We supply tennis clubs, coaches and dealers with court equipment under our own label.
They ask for a portable, battery-driven tennis ball machine, so that one player can practise without a partner.

1. We expect to sell 3,000 a year. Aim for €600 each ex works, with tooling in proportion to that volume.
2. It holds 150 standard balls of 67 mm and 58 g.
3. Ball speed can be set from 25 to 130 km/h, with topspin or backspin as chosen.
4. It throws a ball every 2 to 8 seconds, as set.
5. It is aimed from a phone: elevation 10° to 40°, and 3 m to either side at 13 m. It changes from one side to the other within 2 seconds.
6. It runs on a built-in 25.6 V battery, with a rated draw of 100 W in hard drills, and lasts 7 hours in easy ones. Dealers stock 29.2 V, 2 A chargers with GX16 plugs and spare packs with XT60 plugs; it must take both.
7. Empty, it weighs no more than 28 kg. Stowed, it fits in 650 x 460 x 1,000 mm.
8. One adult tows it with a full load. The handle bears a lift of 785 N and a backward pull of 100 N.
9. It works on outdoor courts, with grit, ball felt and light drizzle.
10. Switching off stops feed and aim at once, and everything is at rest within 10 seconds.
11. Dealers repair it with ordinary hand tools.
12. The maker is a general equipment firm with machining, sheet metal, welding and assembly of its own. Its suppliers cover pressings, forgings, castings, extrusions, plastics, rubber, gears, springs, printed parts, electronics and finishing.

## Design

**What one shot asks**

The fastest ball sets most of the loads. At 130 km/h, or 36 m/s, it carries ½ × 0.058 × 36² = 38 J. One spinning wheel against a fixed pad would do, but the ball then leaves at half the wheel's surface speed. A wheel of 121 mm would need about 11,400 rpm, and the spin could not be chosen. Two wheels, one above the other and turning against each other, need 5,700 rpm, and a difference in their speeds gives topspin or backspin. I take that.

Each wheel has a polyurethane tread with a hollow running face, on a die-cast hub. The axes are 168 mm apart, which leaves 47 mm between the hollows for a 67 mm ball. Each hub sits straight on its own 100 W motor. At 6,500 rpm the hollows run at π × 0.121 × 108 = 41 m/s, or 148 km/h, so there is some speed left for slip. The recoil at that speed is 0.058 × 41 = 2.4 N s. I estimate that it acts on the turret like a steady 400 N, and that the squeezed ball pushes each wheel with 450 N. Both figures need a test. The ball's line is 49 mm from the motor's face, so I order motors built for blows of 800 N at 50 mm.

**Getting a ball into the gap uphill**

The balls lie in an open hopper above the wheels. They need about 39 litres, at 157 cm³ each and 60 % packing. A disc with four pockets turns in a well under the hopper and drops one ball at a time. At 10 rpm that is a ball every 1.5 s. If all 85 N of balls dragged on the disc at 66 mm with a friction of 0.5, it would take 2.8 N m; the worm gearmotor gives 3, which is close and leaves out the stirrer. The disc's post runs in two bushes in a cast stand, so the gearbox gives torque and takes no side load from the stirrer.

Gravity alone can't load the wheels, because at 40° the ball has to climb into the gap. So the chute's floor curves round the upper wheel, 63.5 mm from its hollow. That is 3.5 mm less than a ball, and the wheel rolls it in. Behind the wheel the chute opens into a funnel, and a 45° guide under the drop hole sends the ball forward into it.

**A turret that takes the kick**

Swinging the whole machine would mean moving over 30 kg with the balls in. I aim only the wheels, inside a fixed shell with a window. The pan and tilt axes cross 227 mm above the ground.

The head hangs from one side. A second arm would need another bearing in line with the first, and would stand where the wheels now come off. The price is overhang. The tilt bearings are 41 mm apart, the far one 116.5 mm from the ball's line, so the near one takes 400 × 116.5 / 41 = 1,140 N. A 6003 carries about 3 kN static. Below, two 6908 bearings stand 16 mm apart, and 400 N acts 183.5 mm over the lower one. So the upper one takes 400 × 183.5 / 16 = 4.6 kN, against 10 kN.

Worm gearmotors drive both axes and lock themselves, so there are no brakes. Tilt has 1.2 N m through 6:1, 6.5 N m after losses. A head of 5 kg with its weight 50 mm off the pivot needs 2.5. Pan has 3 N m through 74:22, so 9 N m after losses, and lifts almost nothing on a level court. The weak point of a worm is shock. A sector bolted solid would pass each kick straight to it, so both toothed sectors float and are held by three rubber buffers or grommets each. All three gearmotors share one frame size, which serves the price.

**Frame, skin and towing**

At 3,000 a year, press tools for heavy steel don't fit the €600. The chassis, yoke and chute bracket are laser-cut and folded, with no tool of their own. The chassis is 5 mm steel. The recoil puts 400 × 0.171 = 68 N m into its floor, where 162 mm of plate remain beside the pan seat: 101 MPa if all of it passes there, and more at the edges of holes, where fatigue has still to be worked out.

The hopper, shell and tray are moulded in ABS. Formed sheet would need cheaper tools, but the shell needs a deep well with screw bosses under it. Steel limiters take the clamp of the screws through the tray.

Two 196 mm wheels run on a 12 mm axle, and two rubber feet stand in front. The telescopic handle is a bought luggage unit, cheaper than any I could make at this volume. Its tubes slide in the upper bracket, so the lower one takes the lift, through two steel standoffs to the chassis. With the handle drawn out, 100 N at the grip pulls the upper bracket with 100 × 915 / 315 = 290 N. A steel plate behind the shell's wall spreads that.

**Power, leads and the off switch**

The pack is lithium iron phosphate, 25.6 V and 10 Ah, so 256 Wh. The switch has two poles, one for the wheels and one for everything else, so coasting wheels can't keep the feed alive. A relay then puts a 2.7 ohm resistor across each wheel motor. The Bluetooth antenna sticks to a wheel arch's wall, inside the tray, clear of the board's metal. Six of the turret's leads cross the pan axis in a loop of 164 mm, where the far stop needs 136.

**Building it and opening it again**

Head, turret and chassis are built up on the bench and lowered into the tray as one unit. The shell comes down over them with its feeder fitted, and takes six screws. Two plugs go in through the rear panel's opening, then the panel, handle and hopper follow. Service runs backwards, so the handle has to come off before the shell.

**Against the brief**

1. Price: not costed, which must be done before release. Folded steel, a bought handle and one gearmotor size serve it.
2. 150 balls: to be tested by filling.
3. Speed and spin: to be tested. The wheels reach 148 km/h at the tread; slip and the slow end are open.
4. Interval: 1.5 s at the fast end, inside 2, if the disc keeps its 10 rpm under a full hopper; that and the slow end, 8 s or 1.9 rpm at the disc, are to be tested.
5. Aim: met in range and speed, 5° to 45° and 15° to each side, which is 3.5 m at 13 m; control by phone is to be tested. Crossing 26° takes 1.5 s at 17.8°/s. At 45° with a wide pan I expect a rare ball to bounce off the chute's tail, so the control must stop at the 40° asked, and the feed be tested there.
6. Battery: met for both plugs, with a socket each. 100 W gives 2.6 hours. Seven hours need drills at 36 W, to be tested, as is the 100 W of hard ones.
7. Size: met, about 560 x 410 x 870 mm against 650 x 460 x 1,000. Mass: adding up the groups gives 25.4 kg, which I specify; it is inside 28, but without the guard and lid asked for below, to be weighed with them.
8. Handle and towing: rated for 785 N; both loads to be tested on the brackets. Towing a full load isn't shown: tipped back, the open hopper can spill over its rear rim, 129 mm lower than the front. Before release it needs a lid or net, which isn't drawn.
9. Weather: to be tested. The wheel motors sit behind an open window, so I order their bearings with rubber seals, which add a little drag.
10. Stopping: feed and aim lose power at once. I estimate 9 s for the wheels, to be tested, which is close to the limit. The rear switch is the only stop on the machine itself, so the phone must get one too, for feed, aim and wheels, which a lost link also sets off; neither is in the model yet, and both ways are to be tested. Guarding is missed: a hand can reach the wheels through the window. Before release the head must get a guard that leaves only the ball's way open, which the model doesn't have. Its shape has to be worked out, so that it clears shell and yoke at every aim and comes off for the wheels, and then tested for how far a hand still gets in.
11. Repair: met, with keys, screwdriver, spanners, a punch and circlip pliers, for all that is screwed, pinned or clipped. The pan and tilt bearings and the feed post's bushes are pressed in, and changing them bare would take a press. So dealers get them as spares, ready pressed into pan seat, tilt housing and post stand, which unscrew; each costs more than a bare bearing.
12. Making: met; every made piece is of a kind that the maker or its suppliers cover.

design.py (build123d, millimetres) builds the pieces and their assembly, and ends with product, the parts list, where each made piece names the folder of its shop programs. Part 1 of 4:

FILE: design.py
"""Portable two-wheel tennis ball machine. The front is -y; the origin lies on the floor under the feed disc."""

import functools
import math
from collections import namedtuple

from build123d import *


# ---------------------------------------------------------------- skin
WALL = 3
BLEND, ROOT_BLEND = WALL / 2, WALL / 4  # the radius where two walls meet inside, and at the root of a boss or rib
DRAFT = 0.8  # collar, bands and slots lean this much
# Plans of shell and hopper: z, half width, front y, rear y, y of the widest line, fullness in front and behind (2: an ellipse)
SHELL_ROWS = [(100, 197, -338, 171.5, -60, 3.1, 8.6), (190, 194, -332, 170, -60, 2.95, 8.8), (280, 189, -312, 168.5, -49, 2.9, 9), (370, 174, -258, 167, -11, 3, 9.2), (460, 147, -159, 165.5, 45, 3.3, 9.4)]
HOPPER_ROWS = [(510, 158, -182, 168.5, 26, 3, 9.8), (600, 185, -276, 170, -31, 2.75, 9.1), (690, 195, -321, 171.5, -64, 2.85, 8.7), (780, 199, -338, 173, -69, 3.1, 8.6), (870, 201, -343, 174.5, -64, 3.3, 8.6)]
# Free edges, each an S along y: z in front, z behind, y of its middle, run
SKIRT_EDGE = (96, 223, 8, 38)
RIM_EDGE = (870, 741, 2, 38)
BAND_H, BAND_STEP, BAND_PROUD = 21, 4, 3.5
WAIST_Z, COLLAR_TOP, FLARE_Z = 461, 495, 504
HOPPER_GATES, GATE_POCKET, GATE_POCKET_IN = (-90, -45, 40, 140, -135), (6, 2.5, 0.7), 2.35  # degrees round the collar; a pocket in the shell's shoulder takes each gate's vestige
NECK_TOP, NECK_PLAY, SKIRT_PLAY = 499, ROOT_BLEND, 0.55  # the blend at the neck's root centres the hopper's collar
# A sunk panel: the way it faces, its crease (across, z, corner radius; a front panel's right half), the slope of its bank,
# its depth, two points on the line where it fades out, and the run from there to its full depth
Panel = namedtuple("Panel", "facing crease slope depth fade run")
SHELL_PANELS = (
    Panel("side", ((75, 419, 0), (-222, 296, 75), (-248, 150, 24), (-58, 160, 0)), 0.7, 4.2, ((55, 411), (-75, 160)), 170),
    Panel("front", ((96, 126, 32), (129, 235, 260), (135, 405, 0)), 1.6, 24, ((0, 380), (100, 380)), 200),
    Panel("front", ((73, 389, 18), (104, 457, 0)), 1.8, 13, ((0, 452), (100, 452)), 60),
)
HOPPER_PANELS = (
    Panel("side", ((-38, 790, 0), (-140, 810, 300), (-254, 814, 26), (-240, 680, 75), (52, 540, 0)), 0.7, 4.2, ((-55, 791), (35, 548)), 180),
    Panel("front", ((102, 838, 40), (136, 700, 300), (142, 535, 0)), 1.4, 21, ((100, 560), (0, 560)), 230),
)
# The window has no guard; the switch at the rear stops the feed at once and brakes the wheels
WINDOW = [(0, 373), (45, 369), (76, 351), (89, 312), (92, 262), (88, 212), (76, 180), (46, 163), (0, 159)]  # right half: x, z
SLOTS, SLOT_H = [(647, 130), (606.5, 151), (566, 164)], 16  # z, length
BOX_Z, BOX_ROOT_Z = 531, 501
BOX_HALF, BOX_ROOT_HALF, BOX_Y = 90, 119, 204
SKIRT_SCREW_ANGLES = (-67, -8.5, 57.5)  # round the feed axis, right side
INSERTS, KNURL = {5: (6.4, 10, 2.5), 3: (4, 7, 1.5)}, 0.6  # thread: hole, flange, its thickness; the knurl is so much larger than the hole
SKIRT_INSERT_L, BRACKET_INSERT_L = 4.2, 5.2
# Steel compression limiters take the clamp of every screw that passes through the tray or a handle bracket: bore, outside, flange
TRAY_LIMITER, BRACKET_LIMITER, FOOT_LIMITER, LIMITER_FLANGE_T = (5.3, 8, 14), (5.3, 8, 10), (8.4, 11, 0), 1

TRAY_Z, TRAY_DRAFT, TRAY_TOP = 53, 1.4, 250
TRAY_EDGE_H, TRAY_EDGE_W = (36, 20), (27, 17)  # the rounded bottom edge, in front and behind
BULGE_Z, BULGE_HALF, BULGE_Y, BULGE_SLOPE = 30.5, 70, (-256, -138), 32
ARCH_X, ARCH_Y, ARCH_Z, ARCH_R = 139, 4, 211, 105
DRAINS = [(-45, -240), (45, -240)]

# ---------------------------------------------------------------- running gear
AXLE_Y, AXLE_Z, AXLE_D = 116, 98, 12
TRACK_X = 171
TYRE_W, RIM_R, RIM_W, HUB_W, SPOKES, LUGS = 44, 78, 39, 28, 10, 36
DIAMOND_H, DIAMOND_Z = 1.5, (2.5, 9)
HUB_PLAY, TYRE_GRIP = 0.6, 2
AXLE_HALF = TRACK_X + HUB_W / 2 + HUB_PLAY
FOOT_X, FOOT_Y, FOOT_D, FOOT_H, FOOT_TOP = 117, -233, (43, 35), 27, 73

TUBE_X, TUBE_Y, TUBE, INNER_TUBE = 64, 187, (25, 14), (20, 11)
BRACKET_Z, BRACKET_H, BRACKET_Y, BRACKET_SCREW_X = (116.5, 431.5), 35, 167.1, 35
SOCKET, BRIDGE_DEPTH, BRIDGE_BLEND, BRACKET_WALL = (39, 25.5), 13, 1.5, 2.5
TUBE_SCREW_Z = (-7, 6)
BACKING = (140, 44, 2)  # spreads the upper bracket's pull over the shell's wall
BLOCK_D = 18  # the lower bracket's standoffs reach through the tray without touching it
GRIP_TOP, GRIP_HALF, GRIP_BAR, HANDLE_TRAVEL = 792, 76, 24, 240
GRIP_SEAM_X, SEAM, BUTTON = 60, 0.6, (36, 11)
LOCK_D, LOCK_Z = 6, 148  # each tube has a hole for its lock pin here, and another one travel higher

# ---------------------------------------------------------------- chassis
CHASSIS_T, STANDOFF_D = 5, 4.2
CHASSIS_Z = TRAY_Z + WALL
CHASSIS_TOP = CHASSIS_Z + CHASSIS_T
CHASSIS_HALF, CHASSIS_REAR, CHASSIS_WALL_TOP = 123, 143, 262
CHASSIS_BACK = CHASSIS_REAR + CHASSIS_T
CHASSIS_NOSE = [(75, -288, 30), (128, -250, 15), (128, -10, 0)]  # right half: x, y, corner radius
CHASSIS_WINDOW = [(25, -105, 22), (76, 0, 40), (76, 108, 20)]
WALL_SHOULDER, WALL_POST_X = (106, 142), (46, 74)  # above its shoulder the rear wall is two posts
TRAY_SCREWS = [(s * x, y) for x, y in ((110, -140), (80, 122)) for s in (-1, 1)]
SPACER_L = TRACK_X - HUB_W / 2 - CHASSIS_HALF - 2 * CHASSIS_T - 0.1
BATTERY, BATTERY_Y = (190, 100, 68), 52
BATTERY_OUTLET, XT60_DEPTH, XT60_PLUG_L = (86, 114), 8, 22  # y and z of the pack's socket, in its left end, behind the strap
STRAP_T, STRAP_W, STRAP_PLAY, PAD_T, PAD_SQUEEZED = 2, 44, 0.5, 10, 6.7
PAD = (170, 40, 5)  # drawn as cut, into the battery that squeezes it by a third
STRAP_SCREWS = [(s * 110, BATTERY_Y + k * 12) for s in (-1, 1) for k in (-1, 1)]
BOARD, BOARD_Z, BOARD_HOLES = (166, 108, 1.6), 179, [(x, y) for x in (-60, 60) for y in (-49, 49)]
BOARD_Y = CHASSIS_BACK - 12
RESISTOR, RESISTOR_HOLE_X, RESISTORS = (72, 28, 12), 32, [(70, 86), (-10, 86)]  # on the rear wall, which takes their heat
RESISTOR_SCREWS = [(x + s * RESISTOR_HOLE_X, z) for x, z in RESISTORS for s in (-1, 1)]
HOOD_T, HOOD_W, HOOD_Y, HOOD_Z, HOOD_SCREWS = 1.5, 176, 114, (132, 268), [(-60, 253), (60, 253)]
# The leads of panel and shell end in a plug each. Their sockets stand in the hood's top, just inside the panel's opening: x, width, depth
OUTLETS, OUTLET_Y, OUTLET_Z, OUTLET_PLUG_L = {"panel": (13, 26, 14), "feed": (-21, 17, 12)}, 131, (-16, 8), 18
# Plugs at the board's right (1) and left (-1) edge: side, height on the board
PLUGS = {
    "lower brake": (1, 38), "upper brake": (1, 26), "upper wheel": (1, 12), "lower wheel": (1, 1), "upper speed": (1, -10.5), "lower speed": (1, -22), "tilt motor": (1, -32.5), "tilt angle": (1, -43),
    "control": (-1, 34), "battery": (-1, 11), "feed motor": (-1, -3), "ball": (-1, -13), "lamp": (-1, -23), "pan motor": (-1, -32.5), "pan angle": (-1, -43),
}
ANTENNA, ANTENNA_AT, RADIO_SOCKET = (30, 10, 0.8), (128, 175), (-5.5, -44)  # stuck inside the right wheel arch, clear of the board's metal
# P-clips, each to the size of its bundle: six of the turret's leads, the head's four, any two thin ones
FLOOR_CLIP_BORE, YOKE_CLIP_BORE, LEAD_CLIP_BORE, CLIP_WALL, CLIP_FOOT = 12, 11, 6.5, 1.5, 6
FLOOR_CLIP, CHEEK_CLIP = (114, 15), (143, 150)
FLOOR_CLIP_SCREWS = [(s * (FLOOR_CLIP[0] - bore / 2 - CLIP_FOOT), FLOOR_CLIP[1]) for s, bore in ((1, FLOOR_CLIP_BORE), (-1, LEAD_CLIP_BORE))]
DECK_CLIP_R, DECK_CLIP_Z, DECK_CLIP_ANGLES = 129, 483.5, (225, 150, 120)  # under the deck, round the well, high over the chute

# ---------------------------------------------------------------- aiming
PIVOT_Y, PIVOT_Z = -193, 227  # where the pan and tilt axes cross
PAN, TILT, TILT_POSE = 15, (5, 45), 40  # degrees: pan to each side, elevation, elevation as drawn
PAN_OVERRUN, TILT_OVERRUN = 1, 2  # on to the hard stops
# Pilots in reamed holes fix the gears' centres to 0.25, and each mesh has room for 0.4, so nothing is set by hand
MODULE, BACKLASH = 1.5, 0.15
PAN_PINION_TEETH, PAN_TEETH, PINION_TEETH, TILT_TEETH = 22, 74, 18, 108
PAN_CENTRES, TILT_CENTRES = MODULE * (PAN_PINION_TEETH + PAN_TEETH) / 2, MODULE * (PINION_TEETH + TILT_TEETH) / 2
PAN_ARC, TILT_ARC, SECTOR_T = 5.5, 9.5, 5  # pitches to each side
TILT_MESH = 25  # the tilt pinion lies this far below the level of the pivot
PINION_HUB_D, PINION_HUB_L, PINION_FACE = 18, 7, 6
PAN_PINION_HUB_D, PAN_PINION_FACE = 16, 4.5
# The pan sector floats on the seat's spigot. Three rubber buffers of 50 Shore A, on dowels in the chassis, hold it with 360 N m a radian,
# so the half degree by which a shot throws the turret reaches the worm as less than its rated torque
BUFFER, BUFFER_GRIP, BUFFER_PIN_L, BUFFER_R, BUFFER_ANGLES = (5, 11, 4.5), 0.2, 10, 44, (0, 120, 240)  # dowel, hole, height
# Worm gearmotor, size 5840
GEARBOX, GEARBOX_TAIL, GEARBOX_SHAFT = (40, 58, 27), 18, (8, 18.5)
GEARBOX_PILOT, GEARBOX_SHOULDER = (14, 3), (10, 5.5)  # diameter and height: the boss round the shaft, and the step that pinion and post sit on
CROSS_PIN, CROSS_PIN_Z = (3, 14), 13  # the spring pin of a cross-drilled shaft, and its height from the gearbox's face
TILT_PIN_Z = 9  # each shot throws the head against both flanks of the tilt pinion, so it is pinned too, midway along its hub
GEARBOX_HOLES = [(x, y) for x in (-14, 14) for y in (-9, 31)]
GEARBOX_CAN, SENSOR_HOLES = (31, 57), [(-14, 3), (14, 3)]  # ordered with a rear shaft end and two M3 holes in the lid
# Pan joint
PAN_BEARING = (40, 62, 12, 47.2)  # 6908: bore, outside, width, inner ring; 10 kN static each, 16 apart, so 160 N m
SEAT_Z, SEAT_D, SEAT_FLANGE_D, SEAT_FLANGE_T, SEAT_SCREW_R = (37.5, 65.5), 70, 99, 8, 42
SPINDLE_SCREW_R, SPINDLE_THREAD, CAP_T, CAP_BOSS = 14.5, 9, 3, 2
YOKE_T, YOKE_Z = 5, 67
YOKE_TOP = YOKE_Z + YOKE_T
PAN_STOP_R, TILT_STOP_R, STOP_D, PAN_STOP_L, TILT_STOP_L = 44, 50, 6, 10, 18  # each runs in a slot of its sector
PILOT, SLIP = 12, 0.03  # the spigots of spindle and shaft; a pilot is this much under its reamed hole
# Tilt joint
TILT_BEARING = (17, 35, 10, 22.8)  # 6003
CHEEK_X, CHEEK_Y, CHEEK_NOSE_R = (70, 117), (10, 150), 34
CHEEK_NECK = [(150, -30), (84, -2), (56, 6), (18, -36), (64, -72), (64, -112), (CHEEK_Y[0], -130)]  # y, z from the pivot: between the paths of the two motors, and a toe under the lower
CHEEK_SCREWS = [(53, y) for y in (20, 44, 80, 116, 140)]
HOUSING_D, HOUSING_SPIGOT, HOUSING_SCREW_R = 58, (39, 4.5), 24.5
HOUSING_L = CHEEK_X[1] - CHEEK_X[0] - YOKE_T
SHAFT_FLANGE_D, SHAFT_FLANGE_T, SHAFT_COLLAR_D, SHAFT_SCREW_R, SHAFT_THREAD = 44, 8, 22, 16.5, 14
# The tilt sector floats on the shaft's greased collar, behind a circlip. It drives the head through three rubber grommets, on dowels in the head plate,
# which give way when a shot pitches the head, and so keep the blow off the worm gear
GROMMET_FLANGE, GROMMET_PIN_L, GROMMET_R, GROMMET_ANGLES = (13, 2), 22, 37, (-30, 0, 30)  # dowel and hole are those of the pan buffers
CIRCLIP, CIRCLIP_GROOVE, SECTOR_FLOAT = (1.2, 2.8, 4.2), (21, 1.3), 0.3  # DIN 471 for 22: thickness, back, lug; the groove's diameter and width

# ---------------------------------------------------------------- head, in its own frame: origin at the pivot, throwing toward -y
GAP_Y, WHEEL_PITCH = 30, 168
WHEEL_AXES = [(GAP_Y, s * WHEEL_PITCH / 2) for s in (1, -1)]
TREAD_D, TREAD_W, TREAD_HOLLOW = 125, 50, 2  # 47 mm between the hollows for a 67 mm ball; 6500 rpm make 148 km/h there
# Hubs, plate and motors
DRUM_R, DRUM_WEB, DRUM_BOSS, DRUM_RIBS = 55, (4.5, 8.5), (20, -14), 6
DRUM_STOCK, DRUM_GROOVE, DRUM_GROOVES = 0.8, (4, 1.5), (-13, 0, 13)  # the rim is turned true to the bore, with grooves that key the tread
TREAD_STOCK, BALANCE_D, BALANCE_R = 0.4, 3, 42
HEAD_X, HEAD_T, HEAD_R = 41, 8, 40
MOTOR_D, MOTOR_L, MOTOR_PILOT, MOTOR_SCREW_R, MOTOR_SHAFT_D = 63, 87, 25, 25, 10
KEY, KEYWAY_W = (3, 16, 1.8, 1.4), 3.04  # DIN 6885: width, length, depth in shaft and hub; the hub's keyway is D10
SPEED_SENSORS, SPEED_SENSOR_HOLE, SPEED_SENSOR_X = [(5, 50), (5, -50)], 8.4, (21.5, 61.5)  # set by their nuts to 1 mm from the hubs' ribs
# Chute: its floor curves round the upper wheel a little nearer than a ball is thick, so that this wheel rolls each ball into the gap, uphill too
CHUTE_GAP, CHUTE_ANGLE, CHUTE_ARC, CHUTE_WALL = 63.5, 35, 17, 2.5
CHUTE_R = TREAD_D / 2 - TREAD_HOLLOW + CHUTE_GAP
CHUTE_RIM = [(-28, 45), (0, 54), (24, 70), (48, 94), (72, 120), (96, 132), (120, 122), (150, 78), (180, 10)]  # along, height
CHUTE_THROAT = 33  # it widens from here on
CHUTE_END_LEAN = 5  # mouth and tail lean in by so many degrees, so that the mould's halves shut on a slope
CHUTE_HALF, CHUTE_FLARE = (36, 59, 118), (1.5, 19, 38)  # the floor's half width and the sides' lean: from, to, run
CHUTE_BOSSES, CHUTE_SEAT, CHUTE_TAB = [(x, y) for x in (-11, 11) for y in (0, 30)], 13, (-12, 42)
PLATE = 3  # the chute's bracket
CHUTE_LEG, CHUTE_LEG_SCREWS = 20, [(along, -CHUTE_SEAT - 2 * PLATE - 11) for along in (0, 30)]  # the bracket's leg on the head plate

# ---------------------------------------------------------------- feeder
DECK_Z, DECK_TOP, WELL_R = 438, 493, 118
# The balls roll on a metal plate, which lies on the well's floor and carries the gearmotor and the post's bearing stand
FEED_PLATE_R, FEED_PLATE_T, PLATE_SCREW_R, PLATE_SCREW_ANGLES = 116, 3, 108, (-60, 5, 72)  # the angles of the right half
WELL_Z = DECK_Z - FEED_PLATE_T
MOTOR_ROOM = 2  # all round the gearmotor, where it hangs through the floor
SPRUE_Y, SPRUE_DIMPLE = -108, 2  # the drill that takes the shell's sprue off leaves a blind dimple under the plate
POCKETS, POCKET_R, POCKET_D, FUNNEL_D, DROP_D = 4, 66, 73, 83, 78
DISC_R, DISC_Z, DISC_WALL, DISC_HUB, DISC_HUB_D, DISC_RIB = 116, (448, 480, 492), 2.5, (478, 522), 23.5, (10, 2)
POST_D, POST_Z, POST_FLOAT = 16, (WELL_Z + GEARBOX_SHOULDER[1], 600), 0.1  # the post is so loose on the shaft that only its bushes guide it
POST_BUSH, POST_BUSH_FLANGE = (18, 12), (24, 1)  # outside and length; the upper flange bears the disc and the balls on it
STAND_D, STAND_FOOT_T, STAND_RECESS, STAND_STOCK = 23, 5, 1.2, 0.25
DISC_SCREW_Z, DISC_SCREW = 514, (5, 25)
STIRRER_Z, STIRRER = 590, (8, 110)
# The separator is a double torsion spring whose arm reaches over the drop hole from behind. It clears a pocketed ball by 2, meets a loose one
# 17 under its centre and lifts it off, winds up by 30 degrees without a set, and fences nothing in
WIRE_D, WIRE_HALF, WIRE_LEG, WIRE_RISE, WIRE_FOOT, WIRE_HOOK, WIRE_TAIL = 2, 4, 81, 7, 13, 3.5, 4  # the arm rises by so many degrees
COIL_AT, COIL_R, COIL_PITCH, COIL_WRAP = (135, 505), 5, 2.4, 720 + WIRE_RISE
GUIDE_T, GUIDE_HALF, GUIDE_AT, GUIDE_SLANT, GUIDE_L, GUIDE_CHIN = 1, 45, (118, 403), 45, 76, (56, 393)
GUIDE_Z, GUIDE_SCREWS, BALL_SENSOR = 422.5, [(s * 58, y) for s in (-1, 1) for y in (44, 80)], (66, 402)
BOSS_D, PILOT_D, PILOT_L = 8.4, 3.4, 11

# ---------------------------------------------------------------- rear panel: x to the right as seen from behind, y up
PANEL, PANEL_Z, PANEL_OPENING = (91, 110, 1.5), 314, (76, 90)
PANEL_SCREWS = [(x, y) for x in (-41, 41) for y in (-50.5, 50.5)]
LAMP_AT, SWITCH_AT, FUSE_AT, CHARGE_AT, XT60_AT = (0, 29), (-16, 0.5), (24.5, 1), (24.5, -32), (-16, -32)
SWITCH_CUT, SWITCH_TABS, XT60_CUT, XT60_SCREW_X = (28, 22), (10, 5.5), (18, 9), 13

PIN_PRESS = 0.02  # holes for pressed pins are reamed this much under size
CLEAR = {3: 3.4, 4: 4.5, 5: 5.5, 6: 6.6, 8: 9}  # holes that screws pass
SUNK = {4: 9, 5: 11.2, 6: 13.5}  # countersinks for ISO 10642
PITCH = {3: 0.5, 4: 0.7, 5: 0.8, 6: 1, 8: 1.25}
ON_FLOOR, UNDER = (Align.CENTER, Align.CENTER, Align.MIN), (Align.CENTER, Align.CENTER, Align.MAX)


# ================================================================ the sculpted skin
def tan(degrees):
    return math.tan(math.radians(degrees))


def polar(radius, degrees):
    return radius * math.cos(math.radians(degrees)), radius * math.sin(math.radians(degrees))


def square(radius):
    """Four places on a pitch circle."""
    return [polar(radius, 45 + 90 * k) for k in range(4)]


def hexagon(radius):
    """Six places on a pitch circle."""
    return [polar(radius, 30 + 60 * k) for k in range(6)]


def ease(t):
    t = min(max(t, 0), 1)
    return t * t * (3 - 2 * t)


def plan_at(rows, z):
    """The plan at height z, on the smooth curves through the rows."""
    weights = [math.prod((z - other[0]) / (row[0] - other[0]) for other in rows if other is not row) for row in rows]
    return [sum(w * row[k] for w, row in zip(weights, rows)) for k in range(1, 7)]


def reach(rows, angle, z):
    """From the feed axis to the plain skin; the angle runs from the front (-90) to the rear (90). Gives the radius and its ratio to the way square through the wall."""
    half, front, rear, widest, full_front, full_rear = plan_at(rows, z)
    c, s = polar(1, angle)
    r = 250
    for _ in range(40):
        length, full = (widest - front, full_front) if r * s < widest else (rear - widest, full_rear)
        u, v = abs(r * c) / half, (r * s - widest) / length
        across, along = full * u ** (full - 1) / half, 2 * v / length
        rate = across * abs(c) + along * s
        r -= (step := (u**full + v * v - 1) / rate)
        if abs(step) < 1e-7:
            break
    return r, math.hypot(across, along) / rate


def edge_at(rows, edge, angle):
    """Height of a free edge at that angle, and how much its slope stretches a band's height."""
    front, rear, middle, run = edge
    z = (front + rear) / 2
    for _ in range(5):
        share = 1 / (1 + math.exp((middle - polar(reach(rows, angle, z)[0], angle)[1]) / run))
        z = front + (rear - front) * share
    return z, math.hypot(1, (rear - front) * share * (1 - share) / run)


def flank(rows, angle, z0, z1, inset, count=32):
    """Points (r, z) of the plain skin, or of the wall's inside, from one height to another."""
    points = []
    for z in (z0 + (z1 - z0) * k / (count - 1) for k in range(count)):
        r, slant = reach(rows, angle, z)
        points.append((r - inset * math.hypot(slant, reach(rows, angle, z + 1)[0] - r), z))
    return points


def blend(before, corner, after, radius):
    """The curve that rounds a corner of a profile."""
    ways = [(Vector(point) - Vector(corner)).normalized() for point in (before, after)]
    turn = 180 - ways[0].get_angle(ways[1])
    leg, handle = radius * tan(turn / 2), radius * tan(turn / 4) * 4 / 3
    return [tuple(Vector(corner) + ways[k] * far)[:2] for k, far in ((0, leg), (0, leg - handle), (1, leg - handle), (1, leg))]


def banded(rows, edge, angle, z0, z_end, inset):
    """A wall from the waist to its raised band, which runs on to z_end; the step's hollow corners are rounded, and the free edge is cut later."""
    way = math.copysign(1, z_end - z0)
    z_edge, stretch = edge_at(rows, edge, angle)
    z_band = z_edge - way * BAND_H * stretch
    r, slant = reach(rows, angle, z_band)
    r, lean = r + (BAND_PROUD - inset) * slant, tan(DRAFT) * slant
    side, step, end = flank(rows, angle, z0, z_band - way * (BAND_STEP * stretch - 0.4 * inset), inset), (r, z_band + way * 0.4 * inset), (r + lean * abs(z_end - z_band), z_end)
    if inset:
        return [side, blend(side[-1], step, end, 2 * BLEND), end]
    cove = blend(*side[-2:], step, 2 * BLEND)
    return [[*side[:-1], cove[0]], cove, step, end]


def waist(angle):
    """Radius and slant of the waist, and the draft over the collar's height."""
    r, slant = reach(SHELL_ROWS, angle, WAIST_Z - 1)
    return r, slant, (COLLAR_TOP - WAIST_Z) * tan(DRAFT) * slant


def collar_edge(angle):
    """The level plane of the waist, with its origin on the collar's lower edge at that angle; its y runs inward."""
    before, here, after = (Vector(*polar(waist(a)[0], a), WAIST_Z) for a in (angle - 0.5, angle, angle + 0.5))
    return Plane(here, x_dir=after - before, z_dir=(0, 0, 1))


def hopper_profile(angle, inset):
    r, slant, lean = waist(angle)
    foot, top = (r - inset * slant, WAIST_Z - inset / 3), (r + lean - inset * slant, COLLAR_TOP + 0.4 * inset)
    side, *band = banded(HOPPER_ROWS, RIM_EDGE, angle, FLARE_Z, RIM_EDGE[0] + 5 + inset, inset)
    return [foot, top if inset else blend(foot, top, side[0], 2 * BLEND), side, *band]


def shell_profile(angle, inset):
    r, slant, lean = waist(angle)
    neck = r - (WALL + NECK_PLAY + inset) * slant
    lip, crown, root = (WELL_R - 1, DECK_TOP - inset), (neck - lean, NECK_TOP - inset), (neck, WAIST_Z - inset)
    deck = [lip, blend(lip, crown, root, BLEND + WALL - inset)]
    side, *band = banded(SHELL_ROWS, SKIRT_EDGE, angle, WAIST_Z - 1 - 0.8 * inset, SKIRT_EDGE[0] - 5 - inset, inset)
    if inset:
        cove = blend(root, *side[:2], BLEND)
        return [*deck, root, cove, [cove[-1], *side[1:]], *band]
    shoulder = (r - 1, WAIST_Z)
    return [*deck, blend(crown, root, shoulder, ROOT_BLEND), shoulder, side, *band]


def meridian(angle, profile):
    """A profile of corners (r, z) and curves (lists of them) as a wire that stands at that angle."""
    edges, last = [], None
    for item in profile:
        points = [Vector(*polar(r, angle), z) for r, z in (item if isinstance(item, list) else [item])]
        if last is not None and last != points[0]:
            edges.append(Edge.make_line(last, points[0]))
        if len(points) > 1:
            edges.append(Edge.make_bspline(points, [0] * 3 + list(range(len(points) - 2)) + [len(points) - 3] * 3, 3))
        last = points[-1]
    return Wire(edges)


def sealed(faces):
    solid = Solid(Shell(faces))
    return solid if solid.volume > 0 else Solid(solid.wrapped.Reversed())


def lofted(profile, step=3):
    """The body that a profile sweeps round the feed axis: the right half, and its mirror image; both ends are flat."""
    wires = [meridian(a, profile(a if abs(a) <= 90 else math.copysign(180, a) - a)) for a in range(105, -106, -step)]
    right = [face for face in Shell.make_loft(wires).split(Plane.YZ).faces() if face.center().X > 0]
    sides = Shell([*right, *(face.mirror(Plane.YZ) for face in right)])
    borders = [edge for face in sides.faces() for edge in face.edges()]
    rims = [edge for edge in borders if sum(map(edge.is_same, borders)) == 1]
    return sealed([*sides.faces(), *(Face(rim) for rim in Wire.combine(rims))])


def beyond(edge, z_far, shift=(0, 0)):
    """All that lies past a free edge, as far as z_far."""
    front, rear, middle, run = edge
    with BuildPart() as cutter:
        with BuildSketch(Plane.YZ):
            with BuildLine():
                line = Spline([(y, front + shift[1] + (rear - front) / (1 + math.exp((middle + shift[0] - y) / run))) for y in range(-420, 261, 20)])
                Polyline(line @ 1, (260, z_far), (-420, z_far), line @ 0)
            make_face()
        extrude(amount=260, both=True)
    return cutter.part


FACING = {"side": Vector(1, 0), "front": Vector(0, -1)}


def panel_depth(panel, u, z):
    """How deep a panel's floor lies under the plain skin; past the line where it fades it rises clear of it."""
    (u0, z0), (u1, z1) = panel.fade
    share = ((u - u0) * (z1 - z0) - (z - z0) * (u1 - u0)) / math.dist(*panel.fade) / panel.run
    return panel.depth * (0.55 * math.tanh(1.5 * share) + 0.48 * ease(share))


def on_skin(rows, facing, u, z, sunk=0):
    """The point of the skin that is seen at (u, z) from the front or from the right, or one that lies behind it."""
    half, front, rear, widest, full_front, full_rear = plan_at(rows, z)
    if facing == "front":
        return Vector(u, widest - (widest - front) * math.sqrt(1 - abs(u / half) ** full_front) + sunk, z)
    length, full = (widest - front, full_front) if u < widest else (rear - widest, full_rear)
    return Vector(half * (1 - ((u - widest) / length) ** 2) ** (1 / full) - sunk, u, z)


def behind(surface, a, b, inset, out):
    """The point of a surface (a function of two figures), moved square to it by the wall's thickness."""
    point = surface(a, b)
    normal = (surface(a + 1e-3, b) - point).cross(surface(a, b + 1e-3) - point).normalized()
    return point - normal * math.copysign(inset, normal.dot(out))


def bank(rows, panel, way, inset):
    """The rims above and below a panel's bank. Inside, where it faces against the core's pull, it leans no more than the draft allows."""
    corners = panel.crease if panel.facing == "side" else [(-u, z, r) for u, z, r in panel.crease[::-1]] + list(panel.crease)
    with BuildLine() as line:
        FilletPolyline([c[:2] for c in corners], radius=[c[2] for c in corners[1:-1]])
    crease, out = line.wire(), FACING[panel.facing]
    turn, count = math.copysign(1, (crease % 0).cross(crease @ 0.5 - crease @ 0).Z), round(crease.length / 7)

    def least_width(share):
        at, along = crease @ share, crease % share
        rise = (on_skin(rows, panel.facing, at.X, at.Y + way) - on_skin(rows, panel.facing, at.X, at.Y)).dot(out)
        return math.hypot(1 / panel.slope, bool(inset) * max(along.X * turn * way, 0) / (0.95 * rise - tan(1.2)))

    widths = [least_width(k / count) for k in range(count + 1)]

    def surface(share, sunk):
        at, along = crease @ share, crease % share
        inward, weights = Vector(-along.Y, along.X) * turn, [math.exp(-((k - share * count) / 2) ** 2) for k in range(count + 1)]
        width = sum(a * b for a, b in zip(weights, widths)) / sum(weights)
        at += inward * (sunk * width - (width - 1 / panel.slope) * max(panel_depth(panel, at.X, at.Y), 0) / 2)
        return on_skin(rows, panel.facing, at.X, at.Y, sunk)

    return [[behind(surface, short + (0.998 - 2 * short) * k / count, sunk, inset, out) for k in range(count + 1)] for sunk, short in ((-1, 0), (1.2 * panel.depth + 1.5, 0.008))]


def crease_blend(panel, surface, near, far):
    """Three rims that round the corner between a bank and the surface that it meets by its near rim: one just beyond that surface, one midway, and one on the bank."""
    sections = []
    for k, corner in enumerate(near):
        along = (far[k] - corner).normalized()
        for _ in range(4):
            seen = (corner.Y if panel.facing == "side" else corner.X, corner.Z)
            point = surface(*seen)
            beyond_it = behind(surface, *seen, 1, along) - point
            corner += along * ((point - corner).dot(beyond_it) / along.dot(beyond_it))
        away = beyond_it.cross(near[min(k + 1, len(near) - 1)] - near[max(k - 1, 0)]).normalized()
        away *= -math.copysign(1, away.dot(along))
        sections.append([corner + (a * along + b * away + c * beyond_it) * BLEND for a, b, c in ((0, 1.6, 0.25), (0.35, 0.4, 0.06), (1, 0, 0))])
    return list(zip(*sections))


def dents(rows, panel, way, inset):
    """What a sunk panel takes from the plain body: all within its bank and outside its floor. The hollow corners are rounded."""
    upper, lower = bank(rows, panel, way, inset)
    out, side, skin = FACING[panel.facing], panel.facing == "side", functools.partial(on_skin, rows, panel.facing)
    level = lambda rim, at: [p + out * (at - p.dot(out)) for p in rim]
    wire = lambda rim: Wire([Edge.make_spline(list(rim), parameters=list(range(len(rim)))), Edge.make_line(rim[-1], rim[0])])
    if not inset:
        rims = crease_blend(panel, lambda u, z: skin(u, z, max(panel_depth(panel, u, z), 1 if side else 2.5)), lower, upper)[::-1]
        stages = [(upper, rims[0]), rims]
    elif panel.depth > 5 * WALL:  # inside, only the deep panels' banks are steep enough to make a notch
        rims = crease_blend(panel, lambda u, z: behind(skin, u, z, inset, out), upper, lower)
        stages = [rims, (rims[-1], lower)]
    else:
        stages = [(upper, lower)]
    front, back = level(stages[0][0], 380), level(stages[-1][-1], 60)
    sides = [Shell.make_loft(map(wire, stage)) for stage in ((front, stages[0][0]), *stages, (stages[-1][-1], back))]
    within = sealed([Face(wire(front)), *(face for shell in sides for face in shell.faces()), Face(wire(back))])
    z0, z1 = min(p.Z for p in upper + lower) - 3, max(p.Z for p in upper + lower) + 3

    def floor(share, z):
        half, front = plan_at(rows, z)[:2]
        u = 95 + (0.86 * front - 95) * share if side else 0.93 * half * (2 * share - 1)
        return on_skin(rows, panel.facing, u, z, panel_depth(panel, u, z))

    grid = [[behind(floor, i / 39, z0 + (z1 - z0) * k / 29, inset, out) for i in range(40)] for k in range(30)]
    sheet = Shell.make_loft([Wire(Edge.make_spline(row, parameters=list(range(40)))) for row in grid]).face()
    dent = within & Solid.extrude(sheet, out * 60)
    return [dent, dent.mirror(Plane.YZ)] if side else [dent]


def sculpted(profile, rows, panels, way, inset):
    with BuildPart() as body:
        add(lofted(lambda angle: profile(angle, inset)))
        for panel in panels:
            add(dents(rows, panel, way, inset), mode=Mode.SUBTRACT)
    return body.part


def across(y):
    """The upright plane at that y, with x and z as its axes; its normal points to the front."""
    return Plane.XZ.offset(-y)


def handle_box(inset):
    """The hopper's rear box as a block: a wedge in plan, cut off aslant below."""
    root_y = 155 - 2 * inset
    with BuildPart() as box:
        for z in (BOX_ROOT_Z - 5, RIM_EDGE[1] + 10 + inset):
            face_y = BOX_Y + (z - BOX_Z) * tan(1) - inset
            half = BOX_HALF + (z - BOX_Z) * tan(0.6) - inset / 2
            root = half + (face_y - root_y) * (BOX_ROOT_HALF - BOX_HALF) / 40 - inset * 0.8
            with BuildSketch(Plane.XY.offset(z)) as plan:
                Polygon((root, root_y), (half, face_y), (-half, face_y), (-root, root_y), align=None)
                if inset:
                    fillet(plan.vertices().group_by(Axis.Y)[-1], BLEND)
        loft()
        with BuildSketch(Plane.YZ):
            Polygon((100, 480), (240, 480), (240, BOX_Z + 30), (168, BOX_ROOT_Z), (100, BOX_ROOT_Z), align=None)
        extrude(amount=160, both=True, mode=Mode.SUBTRACT)
    return box.part


def slot_pegs():
    """The three slots, widening toward the front."""
    with BuildPart() as pegs:
        for z, length in SLOTS:
            with BuildSketch(across(-400)), Locations((0, z)):
                SlotOverall(length + 4, SLOT_H + 4)
            extrude(amount=-195, taper=DRAFT)
    return pegs.part


@functools.cache
def hopper_block(inset):
    with BuildPart() as block:
        add(sculpted(hopper_profile, HOPPER_ROWS, HOPPER_PANELS, 1, inset))
        add(handle_box(inset))
        if not inset:
            fillet([edge for edge in block.edges(Select.NEW) if abs((edge @ 1 - edge @ 0).Z) > 1], BLEND)  # the box's two upright roots
    return block.part


def above_hopper():
    return beyond(RIM_EDGE, RIM_EDGE[0] + 40)


def make_hopper():
    with BuildPart() as hopper:
        add(hopper_block(0))
        add(hopper_block(WALL), mode=Mode.SUBTRACT)
        add(above_hopper(), mode=Mode.SUBTRACT)
        add(slot_pegs(), mode=Mode.SUBTRACT)
    return hopper.part


def window_peg():
    """The window, widening toward the front."""
    middle = (WINDOW[0][1] + WINDOW[-1][1]) / 2
    ring = WINDOW + [(-x, z) for x, z in WINDOW[-2:0:-1]]
    with BuildPart() as peg:
        for y, grow in ((-222, 0.99), (-400, 1.03)):
            with BuildSketch(across(y)):
                with BuildLine():
                    Spline([(x * grow, middle + (z - middle) * grow) for x, z in ring], periodic=True)
                make_face()
        loft()
    return peg.part


def rear_wall(z):
    """The shell's flat rear face at that height, as seen from behind."""
    y, above = (plan_at(SHELL_ROWS, h)[2] for h in (z, z + 1))
    return Plane((0, y, z), x_dir=(-1, 0, 0), z_dir=(0, 1, y - above))


def panel_peg():
    with BuildPart() as peg:
        with BuildSketch(rear_wall(PANEL_Z).offset(55)):
            RectangleRounded(PANEL_OPENING[0] + 2, PANEL_OPENING[1] + 2, 5)
        extrude(amount=-70, taper=1)
    return peg.part


def on_skirt(angle, side):
    """The face of the skirt's band at that angle."""

    def spot(a, z):
        (r0, z0), (r1, z1) = shell_profile(a, 0)[-2:]
        x, y = polar(r0 + (r1 - r0) * (z - z0) / (z1 - z0), a)
        return Vector(side * x, y, z)

    z_edge, stretch = edge_at(SHELL_ROWS, SKIRT_EDGE, angle)
    z = z_edge + BAND_H * stretch / 2
    return Plane(spot(angle, z), z_dir=side * (spot(angle + 0.5, z) - spot(angle - 0.5, z)).cross(spot(angle, z + 1) - spot(angle, z - 1))).location


SKIRT_SCREWS = [on_skirt(angle, side) for angle in SKIRT_SCREW_ANGLES for side in (-1, 1)]
BRACKET_SEATS = [[Pos(s * BRACKET_SCREW_X, BRACKET_Y, z) * Rot(-90, 0, 0) for s in (-1, 1)] for z in BRACKET_Z]
PANEL_PLACE = rear_wall(PANEL_Z).location
FEED_MOTOR = Pos(0, 0, WELL_Z) * Rot(0, 0, 180)
CAN_END = GEARBOX[1] - GEARBOX_TAIL + GEARBOX_CAN[1]
PLATE_SCREWS = [polar(PLATE_SCREW_R, angle) for right in PLATE_SCREW_ANGLES for angle in (right, 180 - right)]
COIL_END = WIRE_HALF + COIL_PITCH * COIL_WRAP / 360
WIRE_POSTS, WIRE_SEAT = [(s * (COIL_END + WIRE_HOOK), COIL_AT[0] + WIRE_FOOT) for s in (-1, 1)], COIL_AT[1] - COIL_R - WIRE_D / 2
DECK_CLIP_SCREWS = [polar(DECK_CLIP_R + LEAD_CLIP_BORE / 2 + CLIP_FOOT, angle) for angle in DECK_CLIP_ANGLES]


def revolved(points, rounds=()):
    """A round piece from its half section (r, z); rounds: (radius, numbers of the corners to round)."""
    with BuildPart() as body:
        with BuildSketch(Plane.XZ) as section:
            Polygon(*points, align=None)
            for radius, corners in rounds:
                fillet([v for v in section.vertices() if any(math.dist((v.X, v.Y), points[k]) < 1e-6 for k in corners)], radius)
        revolve(axis=Axis.Z)
    return body.part


def hanging_bosses():
    """Under the well for the guide and the plate's screws, and under the deck for the cable clips and the separator's screws"""
    r, pilot = BOSS_D / 2, 9.3
    boss = lambda high: revolved([(PILOT_D / 2, 0), (r - 0.2, 0), (r, high), (0, high), (0, pilot), (PILOT_D / 2, pilot)])
    blind_end = lambda high: revolved([(0, 0), (r - 0.2, 0), (r, high), (0, high)])
    open_below = [Pos(x, y, z) * boss(top - z) for places, z, top in ((GUIDE_SCREWS, GUIDE_Z, WELL_Z), (DECK_CLIP_SCREWS, DECK_CLIP_Z, NECK_TOP)) for x, y in places]
    return open_below + [Pos(x, y, z) * blind_end(top - z) for places, z, top in ((WIRE_POSTS, WIRE_SEAT - PILOT_L - WALL, NECK_TOP), (PLATE_SCREWS, WELL_Z - PILOT_L - WALL, WELL_Z)) for x, y in places]


def standing_bosses():
    """The separator's posts on the deck"""
    post = revolved([(0, DECK_TOP + 3), (5.5, DECK_TOP + 3), (5.3, WIRE_SEAT), (0, WIRE_SEAT)])
    return [Pos(x, y) * post for x, y in WIRE_POSTS]


def boss_roots(block, places):
    """The ring in which each boss meets its floor or deck."""
    rings = [wire for face in block.faces() for wire in face.inner_wires() if wire.length > 2 * math.pi * PILOT_D]
    return [edge for wire in rings if any(math.dist(tuple(wire.center(CenterOf.MASS))[:2], place) < 1 for place in places) for edge in wire.edges()]


@functools.cache
def shell_block(inset):
    r, floor, top = WELL_R + inset, WELL_Z - inset, NECK_TOP + 4
    corner = 1.5 + 0.6 * inset
    well = revolved([(0, floor), (r - corner, floor), (r, floor + corner), (r + (top - floor) * tan(1), top), (0, top)])
    with BuildPart() as block:
        add(sculpted(shell_profile, SHELL_ROWS, SHELL_PANELS, -1, inset))
        add(well, mode=Mode.SUBTRACT)
        if inset:
            well_wall = block.faces().filter_by(GeomType.CONE).sort_by(SortBy.AREA)[-1]
            fillet([edge for edge in well_wall.edges() if (edge @ 0.5).Z > DECK_TOP - 2 * WALL], BLEND)
            add(hanging_bosses(), mode=Mode.SUBTRACT)
            fillet(boss_roots(block, GUIDE_SCREWS + DECK_CLIP_SCREWS + WIRE_POSTS + PLATE_SCREWS), ROOT_BLEND)
        else:
            add(standing_bosses())
            fillet(boss_roots(block, WIRE_POSTS), ROOT_BLEND)
            with Locations(*[(x, y, z) for places, z in ((WIRE_POSTS, WIRE_SEAT), (PLATE_SCREWS, WELL_Z)) for x, y in places]):
                Cylinder(PILOT_D / 2, PILOT_L, align=UNDER, mode=Mode.SUBTRACT)
            for angle in HOPPER_GATES:
                with BuildSketch(collar_edge(angle).offset(1)), Locations((0, GATE_POCKET_IN)):
                    RectangleRounded(*GATE_POCKET[:2], ROOT_BLEND)
                extrude(amount=-1 - GATE_POCKET[2], taper=3, mode=Mode.SUBTRACT)
    return block.part


def deck_holes():
    """The drop hole, a little wider than the plate's, and the opening for the feed motor"""
    with BuildPart() as pins:
        with Locations((0, POCKET_R, WELL_Z - WALL)):
            Cone(DROP_D / 2 + 0.5, DROP_D / 2 + 1, WALL, align=ON_FLOOR)
        with BuildSketch(Plane.XY.offset(WELL_Z - WALL)), Locations((0, (GEARBOX_TAIL - CAN_END) / 2)):
            RectangleRounded(GEARBOX[0] + 2 * MOTOR_ROOM, GEARBOX_TAIL + CAN_END + 2 * MOTOR_ROOM, 5)
        extrude(amount=WALL, taper=-2)
    return pins.part


def below_skirt():
    return beyond(SKIRT_EDGE, SKIRT_EDGE[0] - 40)


# Drilled after moulding: place, diameter
SHELL_HOLES = [(p, CLEAR[5]) for p in SKIRT_SCREWS] + [(p, INSERTS[5][0]) for p in BRACKET_SEATS[1]] + [(PANEL_PLACE * Pos(*p), INSERTS[3][0]) for p in PANEL_SCREWS]

TRAY_HOLES = [
    *[(p * Pos(0, 0, -WALL), INSERTS[5][0]) for p in SKIRT_SCREWS],
    *[(p, BLOCK_D + 1) for p in BRACKET_SEATS[0]],
    *[(Pos(s * ARCH_X, AXLE_Y, AXLE_Z) * Rot(0, s * 90, 0), 19) for s in (-1, 1)],
    *[(Pos(s * FOOT_X, FOOT_Y, TRAY_Z) * Rot(180, 0, 0), FOOT_LIMITER[1]) for s in (-1, 1)],
    *[(Pos(x, y, TRAY_Z) * Rot(180, 0, 0), TRAY_LIMITER[1]) for x, y in TRAY_SCREWS],
    *[(Pos(x, y, BULGE_Z) * Rot(180, 0, 0), 8) for x, y in DRAINS],
]


def drills(holes):
    with BuildPart() as tools:
        for place, d in holes:
            with Locations(place * Pos(0, 0, -2)):
                Cylinder(d / 2, 12)
    return tools.part


def make_shell():
    with BuildPart() as shell:
        add(shell_block(0))
        add(shell_block(WALL), mode=Mode.SUBTRACT)
        add(below_skirt(), mode=Mode.SUBTRACT)
        add([window_peg(), panel_peg(), deck_holes(), drills(SHELL_HOLES)], mode=Mode.SUBTRACT)
        with Locations((0, SPRUE_Y, WELL_Z)):
            Cone(0, SPRUE_DIMPLE / tan(31), SPRUE_DIMPLE, align=UNDER, mode=Mode.SUBTRACT)
    return shell.part


def tray_body(inset, top):
    """The tray as a plain tub, whose rim stands inside the skirt."""

    def profile(angle):
        z_edge, stretch = edge_at(SHELL_ROWS, SKIRT_EDGE, angle)
        z_rim = z_edge + BAND_H * stretch
        r, slant = reach(SHELL_ROWS, angle, z_rim)
        wall = lambda z: r + (BAND_PROUD - WALL - SKIRT_PLAY - inset - (z_rim - z) * tan(TRAY_DRAFT)) * slant
        high, wide = (a + (b - a) * ease((angle + 30) / 70) - inset for a, b in (TRAY_EDGE_H, TRAY_EDGE_W))
        floor = TRAY_Z + inset
        knee, bend = wall(floor + high), wide * slant
        return [[(knee - bend, floor), (knee - 0.45 * bend, floor), (wall(floor + 0.45 * high), floor + 0.45 * high), (knee, floor + high)], (wall(top), top)]

    return lofted(profile)


def bulge(inset):
    """The sump in which the pan bearing and its gears lie."""
    with BuildPart() as block:
        for z in (BULGE_Z + inset, TRAY_Z + 1.5 + inset):
            grow = (z - BULGE_Z) * tan(BULGE_SLOPE) - inset * math.hypot(1, tan(BULGE_SLOPE))
            with BuildSketch(Plane.XY.offset(z)), Locations((0, sum(BULGE_Y) / 2)):
                RectangleRounded(2 * (BULGE_HALF + grow), BULGE_Y[1] - BULGE_Y[0] + 2 * grow, 14 + grow)
        loft()
        fillet(block.faces().sort_by(Axis.Z)[0].edges(), 6 - inset)
    return block.part


def arches(grow):
    """Room for both road wheels: open below, behind and outward."""
    with BuildPart() as room:
        with BuildSketch(Plane.YZ.offset(100)) as side:
            Polygon((ARCH_Y - grow - 3, 0), (260, 0), (260, ARCH_Z + grow), (ARCH_Y - grow + 1, ARCH_Z + grow), align=None)
            fillet(side.vertices().group_by(Axis.Y)[-1].sort_by(Axis.X)[0], ARCH_R + grow)
        extrude(amount=140)
        with BuildSketch(across(-20)):
            Polygon((90, -10), (ARCH_X - grow - 1.5, -10), (ARCH_X - grow + 2.5, 240), (90, 240), align=None)
        extrude(amount=-300, mode=Mode.SUBTRACT)
        fillet([edge for edge in room.faces().sort_by(Axis.X)[0].edges() if edge.center().Z > 1 and edge.center().Y < 259], BLEND + grow)
        mirror(about=Plane.YZ)
    return room.part


def above_tray():
    return beyond(SKIRT_EDGE, TRAY_TOP + 40, (-5, BAND_H - 2.5))


@functools.cache
def tray_block(inset):
    with BuildPart() as block:
        add(tray_body(inset, TRAY_TOP + inset))
        add(bulge(inset))
        fillet(block.edges(Select.NEW), BLEND + inset)
        add(arches(inset), mode=Mode.SUBTRACT)
        if inset:
            fillet(block.edges(Select.NEW), BLEND)
    return block.part


def make_tray():
    with BuildPart() as tray:
        add(tray_block(0))
        add(tray_block(WALL), mode=Mode.SUBTRACT)
        add(above_tray(), mode=Mode.SUBTRACT)
        add(drills(TRAY_HOLES), mode=Mode.SUBTRACT)
    return tray.part


# ================================================================ wheels, brackets, chute and disc
def make_wheel_centre():
    rim, hub, lean = RIM_W / 2, HUB_W / 2, RIM_W / 2 * tan(1)
    half = [(10, 1.5), (10 - lean, hub), (AXLE_D / 2 + 0.3, hub), (AXLE_D / 2 + 0.12, 0), (RIM_R + 1, 0), (RIM_R + 1, 0.8), (RIM_R, 1.8), (RIM_R - lean, rim), (RIM_R - WALL, rim), (RIM_R - WALL - lean, 1.5)]
    with BuildPart() as centre:
        add(revolved(half))
        with BuildPart(mode=Mode.PRIVATE) as spoke:
            for r, high in ((8.5, hub - 1), (RIM_R - 2, rim - 1)):
                with BuildSketch(Plane.YZ.offset(r)):
                    Polygon((-1.2, 0), (1.2, 0), (0.9, high), (-0.9, high), align=None)
            loft()
        with PolarLocations(0, SPOKES):
            add(spoke.part)
        mirror(about=Plane.XY)
    return centre.part


def make_tyre():
    """A row of linked diamonds runs round the middle, and from the tips of each a notch runs over either shoulder."""
    w, bore, lugs, (waist_z, tip_z), half_pitch = TYRE_W / 2, RIM_R - TYRE_GRIP, AXLE_Z - DIAMOND_H, DIAMOND_Z, math.pi * AXLE_Z / LUGS
    half = [(bore + 1, 0), (bore, 1.8), (bore, RIM_W / 2), (RIM_R + 4, w), (lugs - 0.5, w), (lugs, 2)]
    with BuildPart() as tyre:
        with BuildPart(mode=Mode.PRIVATE) as diamond:
            with BuildSketch(Plane.YZ.offset(lugs - 3)):
                side = [(-half_pitch - 0.2, waist_z), (0, tip_z), (half_pitch + 0.2, waist_z)]
                Polygon(*side[::-1], *[(y, -z) for y, z in side], align=None)
            extrude(amount=6)
        with PolarLocations(0, LUGS):
            add(diamond.part)
        Cylinder(AXLE_Z, TYRE_W, mode=Mode.INTERSECT)
        add(revolved(half + [(r, -z) for r, z in half[:0:-1]], [(9, [4, 7])]))
        with BuildPart(mode=Mode.PRIVATE) as notches:
            for z, depth, width in ((tip_z + 0.2, 2, 3), (w - 8, 2.5, 4.5), (w + 1, 10, 7.5)):
                with BuildSketch(Plane.XY.offset(z)), Locations((lugs - depth, 0)):
                    Rectangle(15, width, align=(Align.MIN, Align.CENTER))
            loft(ruled=True)
            mirror(about=Plane.XY)
        with PolarLocations(0, LUGS):
            add(notches.part, mode=Mode.SUBTRACT)
    return tyre.part


SOCKET_Y = TUBE_Y - 0.75
BRACKET_DRAFT, BRACKET_STAND_OFF = 0.6, 0.04
BRACKET_BLEND, BRACKET_RIB_BLEND = BRACKET_WALL / 2, 0.6


def bridge(inset):
    """The bracket's bridge, hollow from below, as a block."""
    low = -BRACKET_H / 2
    back = BRACKET_Y + low * tan(BRACKET_DRAFT) + BRACKET_STAND_OFF
    with BuildPart() as block:
        with BuildSketch(Plane.XY.offset(low)), Locations((0, back + BRIDGE_DEPTH / 2)):
            Rectangle(2 * (TUBE_X - SOCKET[0] / 2 + 2 - inset), BRIDGE_DEPTH - 2 * inset)
        extrude(amount=BRACKET_H - 1 - inset, taper=BRACKET_DRAFT)
        with BuildSketch(across(TUBE_Y)), Locations((0, 55.5)):
            Circle(50 + inset)
        extrude(amount=40, mode=Mode.SUBTRACT)
        if inset:
            fillet([e for e in block.edges() if e.center().Z > low + 1], BRACKET_BLEND)
        else:
            fillet([e for e in block.edges() if e.center().Y > back + BRIDGE_DEPTH / 2 + 1 and e.center().Z > 1], BRIDGE_BLEND)
    return block.part


def bracket_hollows():
    """What the core forms: the inside of the bridge, the ribbed sockets and the holes for the tubes."""
    with BuildPart() as socket:
        with BuildSketch(Plane.XY.offset(-BRACKET_H / 2)):
            with Locations((0, SOCKET_Y)):
                RectangleRounded(SOCKET[0] - 2 * BRACKET_WALL, SOCKET[1] - 2 * BRACKET_WALL, 2)
            with Locations((0, TUBE_Y)):
                with GridLocations(12, 1, 2, 1):
                    Rectangle(1.2, 40, mode=Mode.SUBTRACT)
                Rectangle(50, 1.2, mode=Mode.SUBTRACT)
                Rectangle(TUBE[0] + 1, TUBE[1] + 1)
        extrude(amount=BRACKET_H - BRACKET_WALL, taper=BRACKET_DRAFT)
        by_wall = lambda p: abs(p.X) > TUBE[0] / 2 + 1 or abs(p.Y - TUBE_Y) > TUBE[1] / 2 + 0.7
        at_rib = lambda p: abs(abs(p.X) - 6) < 1 or abs(p.Y - TUBE_Y) < 1
        fillet([e for e in socket.edges() if by_wall(p := e.center()) and p.Z > 1 - BRACKET_H / 2 and (at_rib(p) or p.Z > 1)], BRACKET_RIB_BLEND)
        with BuildSketch(Plane.XY.offset(BRACKET_H / 2)), Locations((0, TUBE_Y)):
            RectangleRounded(TUBE[0] + 0.2, TUBE[1] + 0.2, 5)
        extrude(amount=-BRACKET_WALL - 1)
    with BuildPart() as room:
        add(bridge(BRACKET_WALL))
        with Locations((-TUBE_X, 0), (TUBE_X, 0)):
            add(socket.part)
    return room.part


SOCKET_FRONT = SOCKET_Y - SOCKET[1] / 2
BRACKET_HOLES = [(s * BRACKET_SCREW_X, 0) for s in (-1, 1)]
TUBE_SCREWS = [(s * TUBE_X, z) for s in (-1, 1) for z in TUBE_SCREW_Z]


def bracket_block():
    with BuildPart() as bracket:
        with BuildSketch(Plane.XY.offset(-BRACKET_H / 2)), Locations((-TUBE_X, SOCKET_Y), (TUBE_X, SOCKET_Y)):
            RectangleRounded(*SOCKET, 4.5)
        extrude(amount=BRACKET_H, taper=BRACKET_DRAFT)
        fillet(bracket.edges().group_by(Axis.Z)[-1], 1.5)
        add(bridge(0))
        fillet([e for e in bracket.edges(Select.NEW) if e.length > BRACKET_H / 2], BRACKET_RIB_BLEND)
    return bracket.part


# Drilled after moulding: from y, at (x, z), diameter, depth
BRACKET_DRILLS = [(BRACKET_Y - 2, BRACKET_HOLES, BRACKET_LIMITER[1], 7), (BRACKET_Y + 7, BRACKET_HOLES, 10.5, 9), (SOCKET_FRONT - 1, TUBE_SCREWS, CLEAR[4], 5)]


def make_handle_bracket():
    with BuildPart() as bracket:
        add(bracket_block())
        add(bracket_hollows(), mode=Mode.SUBTRACT)
        for y, places, d, depth in BRACKET_DRILLS:
            with BuildSketch(across(y)), Locations(*places):
                Circle(d / 2)
            extrude(amount=-depth, mode=Mode.SUBTRACT)
    return bracket.part


def chute_floor(y):
    """Height and slope of the chute's floor: an arc round the upper wheel, then straight."""
    on_arc = min(y, polar(CHUTE_R, CHUTE_ARC)[1])
    under = math.sqrt(CHUTE_R**2 - on_arc**2)
    return CHUTE_R - under + (y - on_arc) * tan(CHUTE_ARC), on_arc / under


def chute_half(y, up):
    """Half the chute's width at that height over its floor."""
    half, flare = (narrow + (wide - narrow) * ease((y - CHUTE_THROAT) / run) for narrow, wide, run in (CHUTE_HALF, CHUTE_FLARE))
    return half + up * tan(flare)


def trough(grow, count=21):
    """The chute's room as a block, grown by a wall; it stands above the rim, and the bare room runs past both ends"""
    past, top = 0 if grow else 0.5, max(high for _, high in CHUTE_RIM) + 8 - grow
    mouth, tail = CHUTE_RIM[0][0] - past, CHUTE_RIM[-1][0] + past
    with BuildPart() as block:
        for y in (mouth + (tail - mouth) * k / (count - 1) for k in range(count)):
            z, slope = chute_floor(y)
            side = [(chute_half(y, up) + grow * math.hypot(1, chute_half(y + 0.5, up) - chute_half(y - 0.5, up)), z + up) for up in (-grow * math.hypot(1, slope), top)]
            with BuildSketch(across(y)) as section:
                Polygon(*side, *[(-x, high) for x, high in side[::-1]], align=None)
                fillet(section.vertices().group_by(Axis.Y)[0], 18 + grow)
        loft()
    return block.part


def chute_foot(y):
    """The height at which mouth or tail begins to lean: just under the floor's face."""
    return chute_floor(y)[0] - 0.3


def above_chute():
    """All that lies over the rim, before the mouth and behind the tail."""
    rim = [(y, chute_floor(y)[0] + high) for y, high in CHUTE_RIM]
    (y0, z0), (y1, z1) = rim[0], rim[-1]
    with BuildPart() as cutter:
        with BuildSketch(Plane.YZ):
            with BuildLine():
                Spline((y0 - 40, z0 - 8), *rim, (y1 + 3, z1 - 7))
                Polyline((y1 + 3, z1 - 7), (y1 + 40, z1 - 7), (y1 + 40, 220), (y0 - 40, 220), (y0 - 40, z0 - 8))
            make_face()
            for y, z, way in ((y0, z0 + 10, -1), (y1, z1 + 10, 1)):
                foot, far = chute_foot(y), y + 40 * way
                Polygon(*[(y, foot), (far, foot), (far, z), (y - way * (z - foot) * tan(CHUTE_END_LEAN), z)][::way], align=None)
        extrude(amount=140, both=True)
    return cutter.part


def chute_block():
    with BuildPart() as chute:
        add(trough(CHUTE_WALL))
        for x, y in CHUTE_BOSSES:
            with Locations((x, y, -CHUTE_SEAT)):
                Cone(BOSS_D / 2 - 0.4, BOSS_D / 2 - 0.1, CHUTE_SEAT + 4, align=ON_FLOOR)
                Cone(PILOT_D / 2, PILOT_D / 2 - 0.15, CHUTE_SEAT + round(chute_floor(y)[0]) - 2, align=ON_FLOOR, mode=Mode.SUBTRACT)
    return chute.part


def make_chute():
    with BuildPart() as chute:
        add(chute_block())
        add(trough(0), mode=Mode.SUBTRACT)
        add(above_chute(), mode=Mode.SUBTRACT)
    return chute.part


def pockets(grow):
    """The disc's funnelled pockets, grown by a wall."""
    low, _, top = DISC_Z
    r, mouth = POCKET_D / 2 + grow, FUNNEL_D / 2 + 1.1 * grow
    pocket = revolved([(0, low), (r, low), (r + 0.4, top - 10 - grow / 4), (mouth, top), (0, top)])
    return [Pos(*polar(POCKET_R, 45 + k * 360 / POCKETS)) * pocket for k in range(POCKETS)]


def disc_bore():
    return revolved([(0, DISC_HUB[0]), (POST_D / 2 + 0.05, DISC_HUB[0]), (POST_D / 2 + 0.45, DISC_HUB[1]), (0, DISC_HUB[1])])


def disc_moulding():
    (_, skirt, top), under = DISC_Z, DISC_Z[2] - DISC_WALL
    hub = DISC_HUB_D / 2
    section = [(0, DISC_HUB[0]), (hub - 0.3, DISC_HUB[0]), (hub, under), (DISC_R - DISC_WALL - 0.2, under), (DISC_R - DISC_WALL, skirt), (DISC_R, skirt), (DISC_R - 0.3, top), (hub + 0.3, top), (hub - 0.2, DISC_HUB[1]), (0, DISC_HUB[1])]
    with BuildPart() as disc:
        add(revolved(section, [(1.5 * DISC_WALL, [6]), (DISC_WALL / 2, [2, 3])]))
        add(pockets(DISC_WALL))
        fillet([edge for edge in disc.edges(Select.NEW) if abs(edge.center().Z - under) < 0.01], DISC_WALL / 2)
        with BuildPart(mode=Mode.PRIVATE) as rib:
            for r, high in zip((hub - 1.5, DISC_R - 5), DISC_RIB):
                with BuildSketch(Plane.YZ.offset(r)):
                    Polygon((-1.2, top - 1), (1.2, top - 1), (0.9, top + high), (-0.9, top + high), align=None)
            loft()
        with PolarLocations(0, POCKETS):
            add(rib.part)
        deck = next(face for face in disc.faces().filter_by(Plane.XY) if abs(face.center().Z - top) < 0.01)
        fillet([*deck.inner_wires().edges(), *(edge for edge in disc.edges(Select.NEW) if top + 1 < edge.center().Z < top + DISC_RIB[0] - 1)], DISC_WALL / 4)
        add(pockets(0) + [disc_bore()], mode=Mode.SUBTRACT)
    return disc.part


def make_feed_disc():
    with BuildPart() as disc:
        add(disc_moulding())
        with Locations((0, 0, DISC_SCREW_Z)):
            Cylinder(CLEAR[DISC_SCREW[0]] / 2, 30, rotation=(0, 90, 0), mode=Mode.SUBTRACT)
    return disc.part


STAND_H = DISC_HUB[0] - POST_BUSH_FLANGE[1] - DECK_Z


def stand_core():
    """The stand's bore as cast, from both ends to a waist, over the recess for the lower bush's flange."""
    mouth, recess = POST_BUSH[0] / 2 - STAND_STOCK, POST_BUSH_FLANGE[0] / 2 + 0.3
    waist = mouth - (STAND_H - STAND_RECESS) / 2 * tan(2.2)
    return revolved([(0, 0), (recess + 0.2, 0), (recess, STAND_RECESS), (mouth, STAND_RECESS), (waist, (STAND_H + STAND_RECESS) / 2), (mouth, STAND_H), (0, STAND_H)])


def stand_block():
    """A tube on a foot that has the gearbox's outline, in the gearmotor's frame."""
    with BuildPart() as stand:
        with BuildSketch(), Locations((0, GEARBOX[1] / 2 - GEARBOX_TAIL)):
            RectangleRounded(*GEARBOX[:2], 6)
        extrude(amount=STAND_FOOT_T, taper=2.5)
        Cone(STAND_D / 2 + STAND_H * tan(0.85), STAND_D / 2, STAND_H, align=ON_FLOOR)
        fillet(stand.faces().filter_by(Plane.XY).sort_by(Axis.Z)[1].inner_wires().edges(), 0.8)
    return stand.part


def make_post_stand():
    with BuildPart() as stand:
        add(stand_block())
        add(stand_core(), mode=Mode.SUBTRACT)
        Cylinder(POST_BUSH[0] / 2, STAND_H, align=ON_FLOOR, mode=Mode.SUBTRACT)
        with Locations(*GEARBOX_HOLES):
            Cylinder(CLEAR[4] / 2, 2 * STAND_FOOT_T, align=ON_FLOOR, mode=Mode.SUBTRACT)
    return stand.part
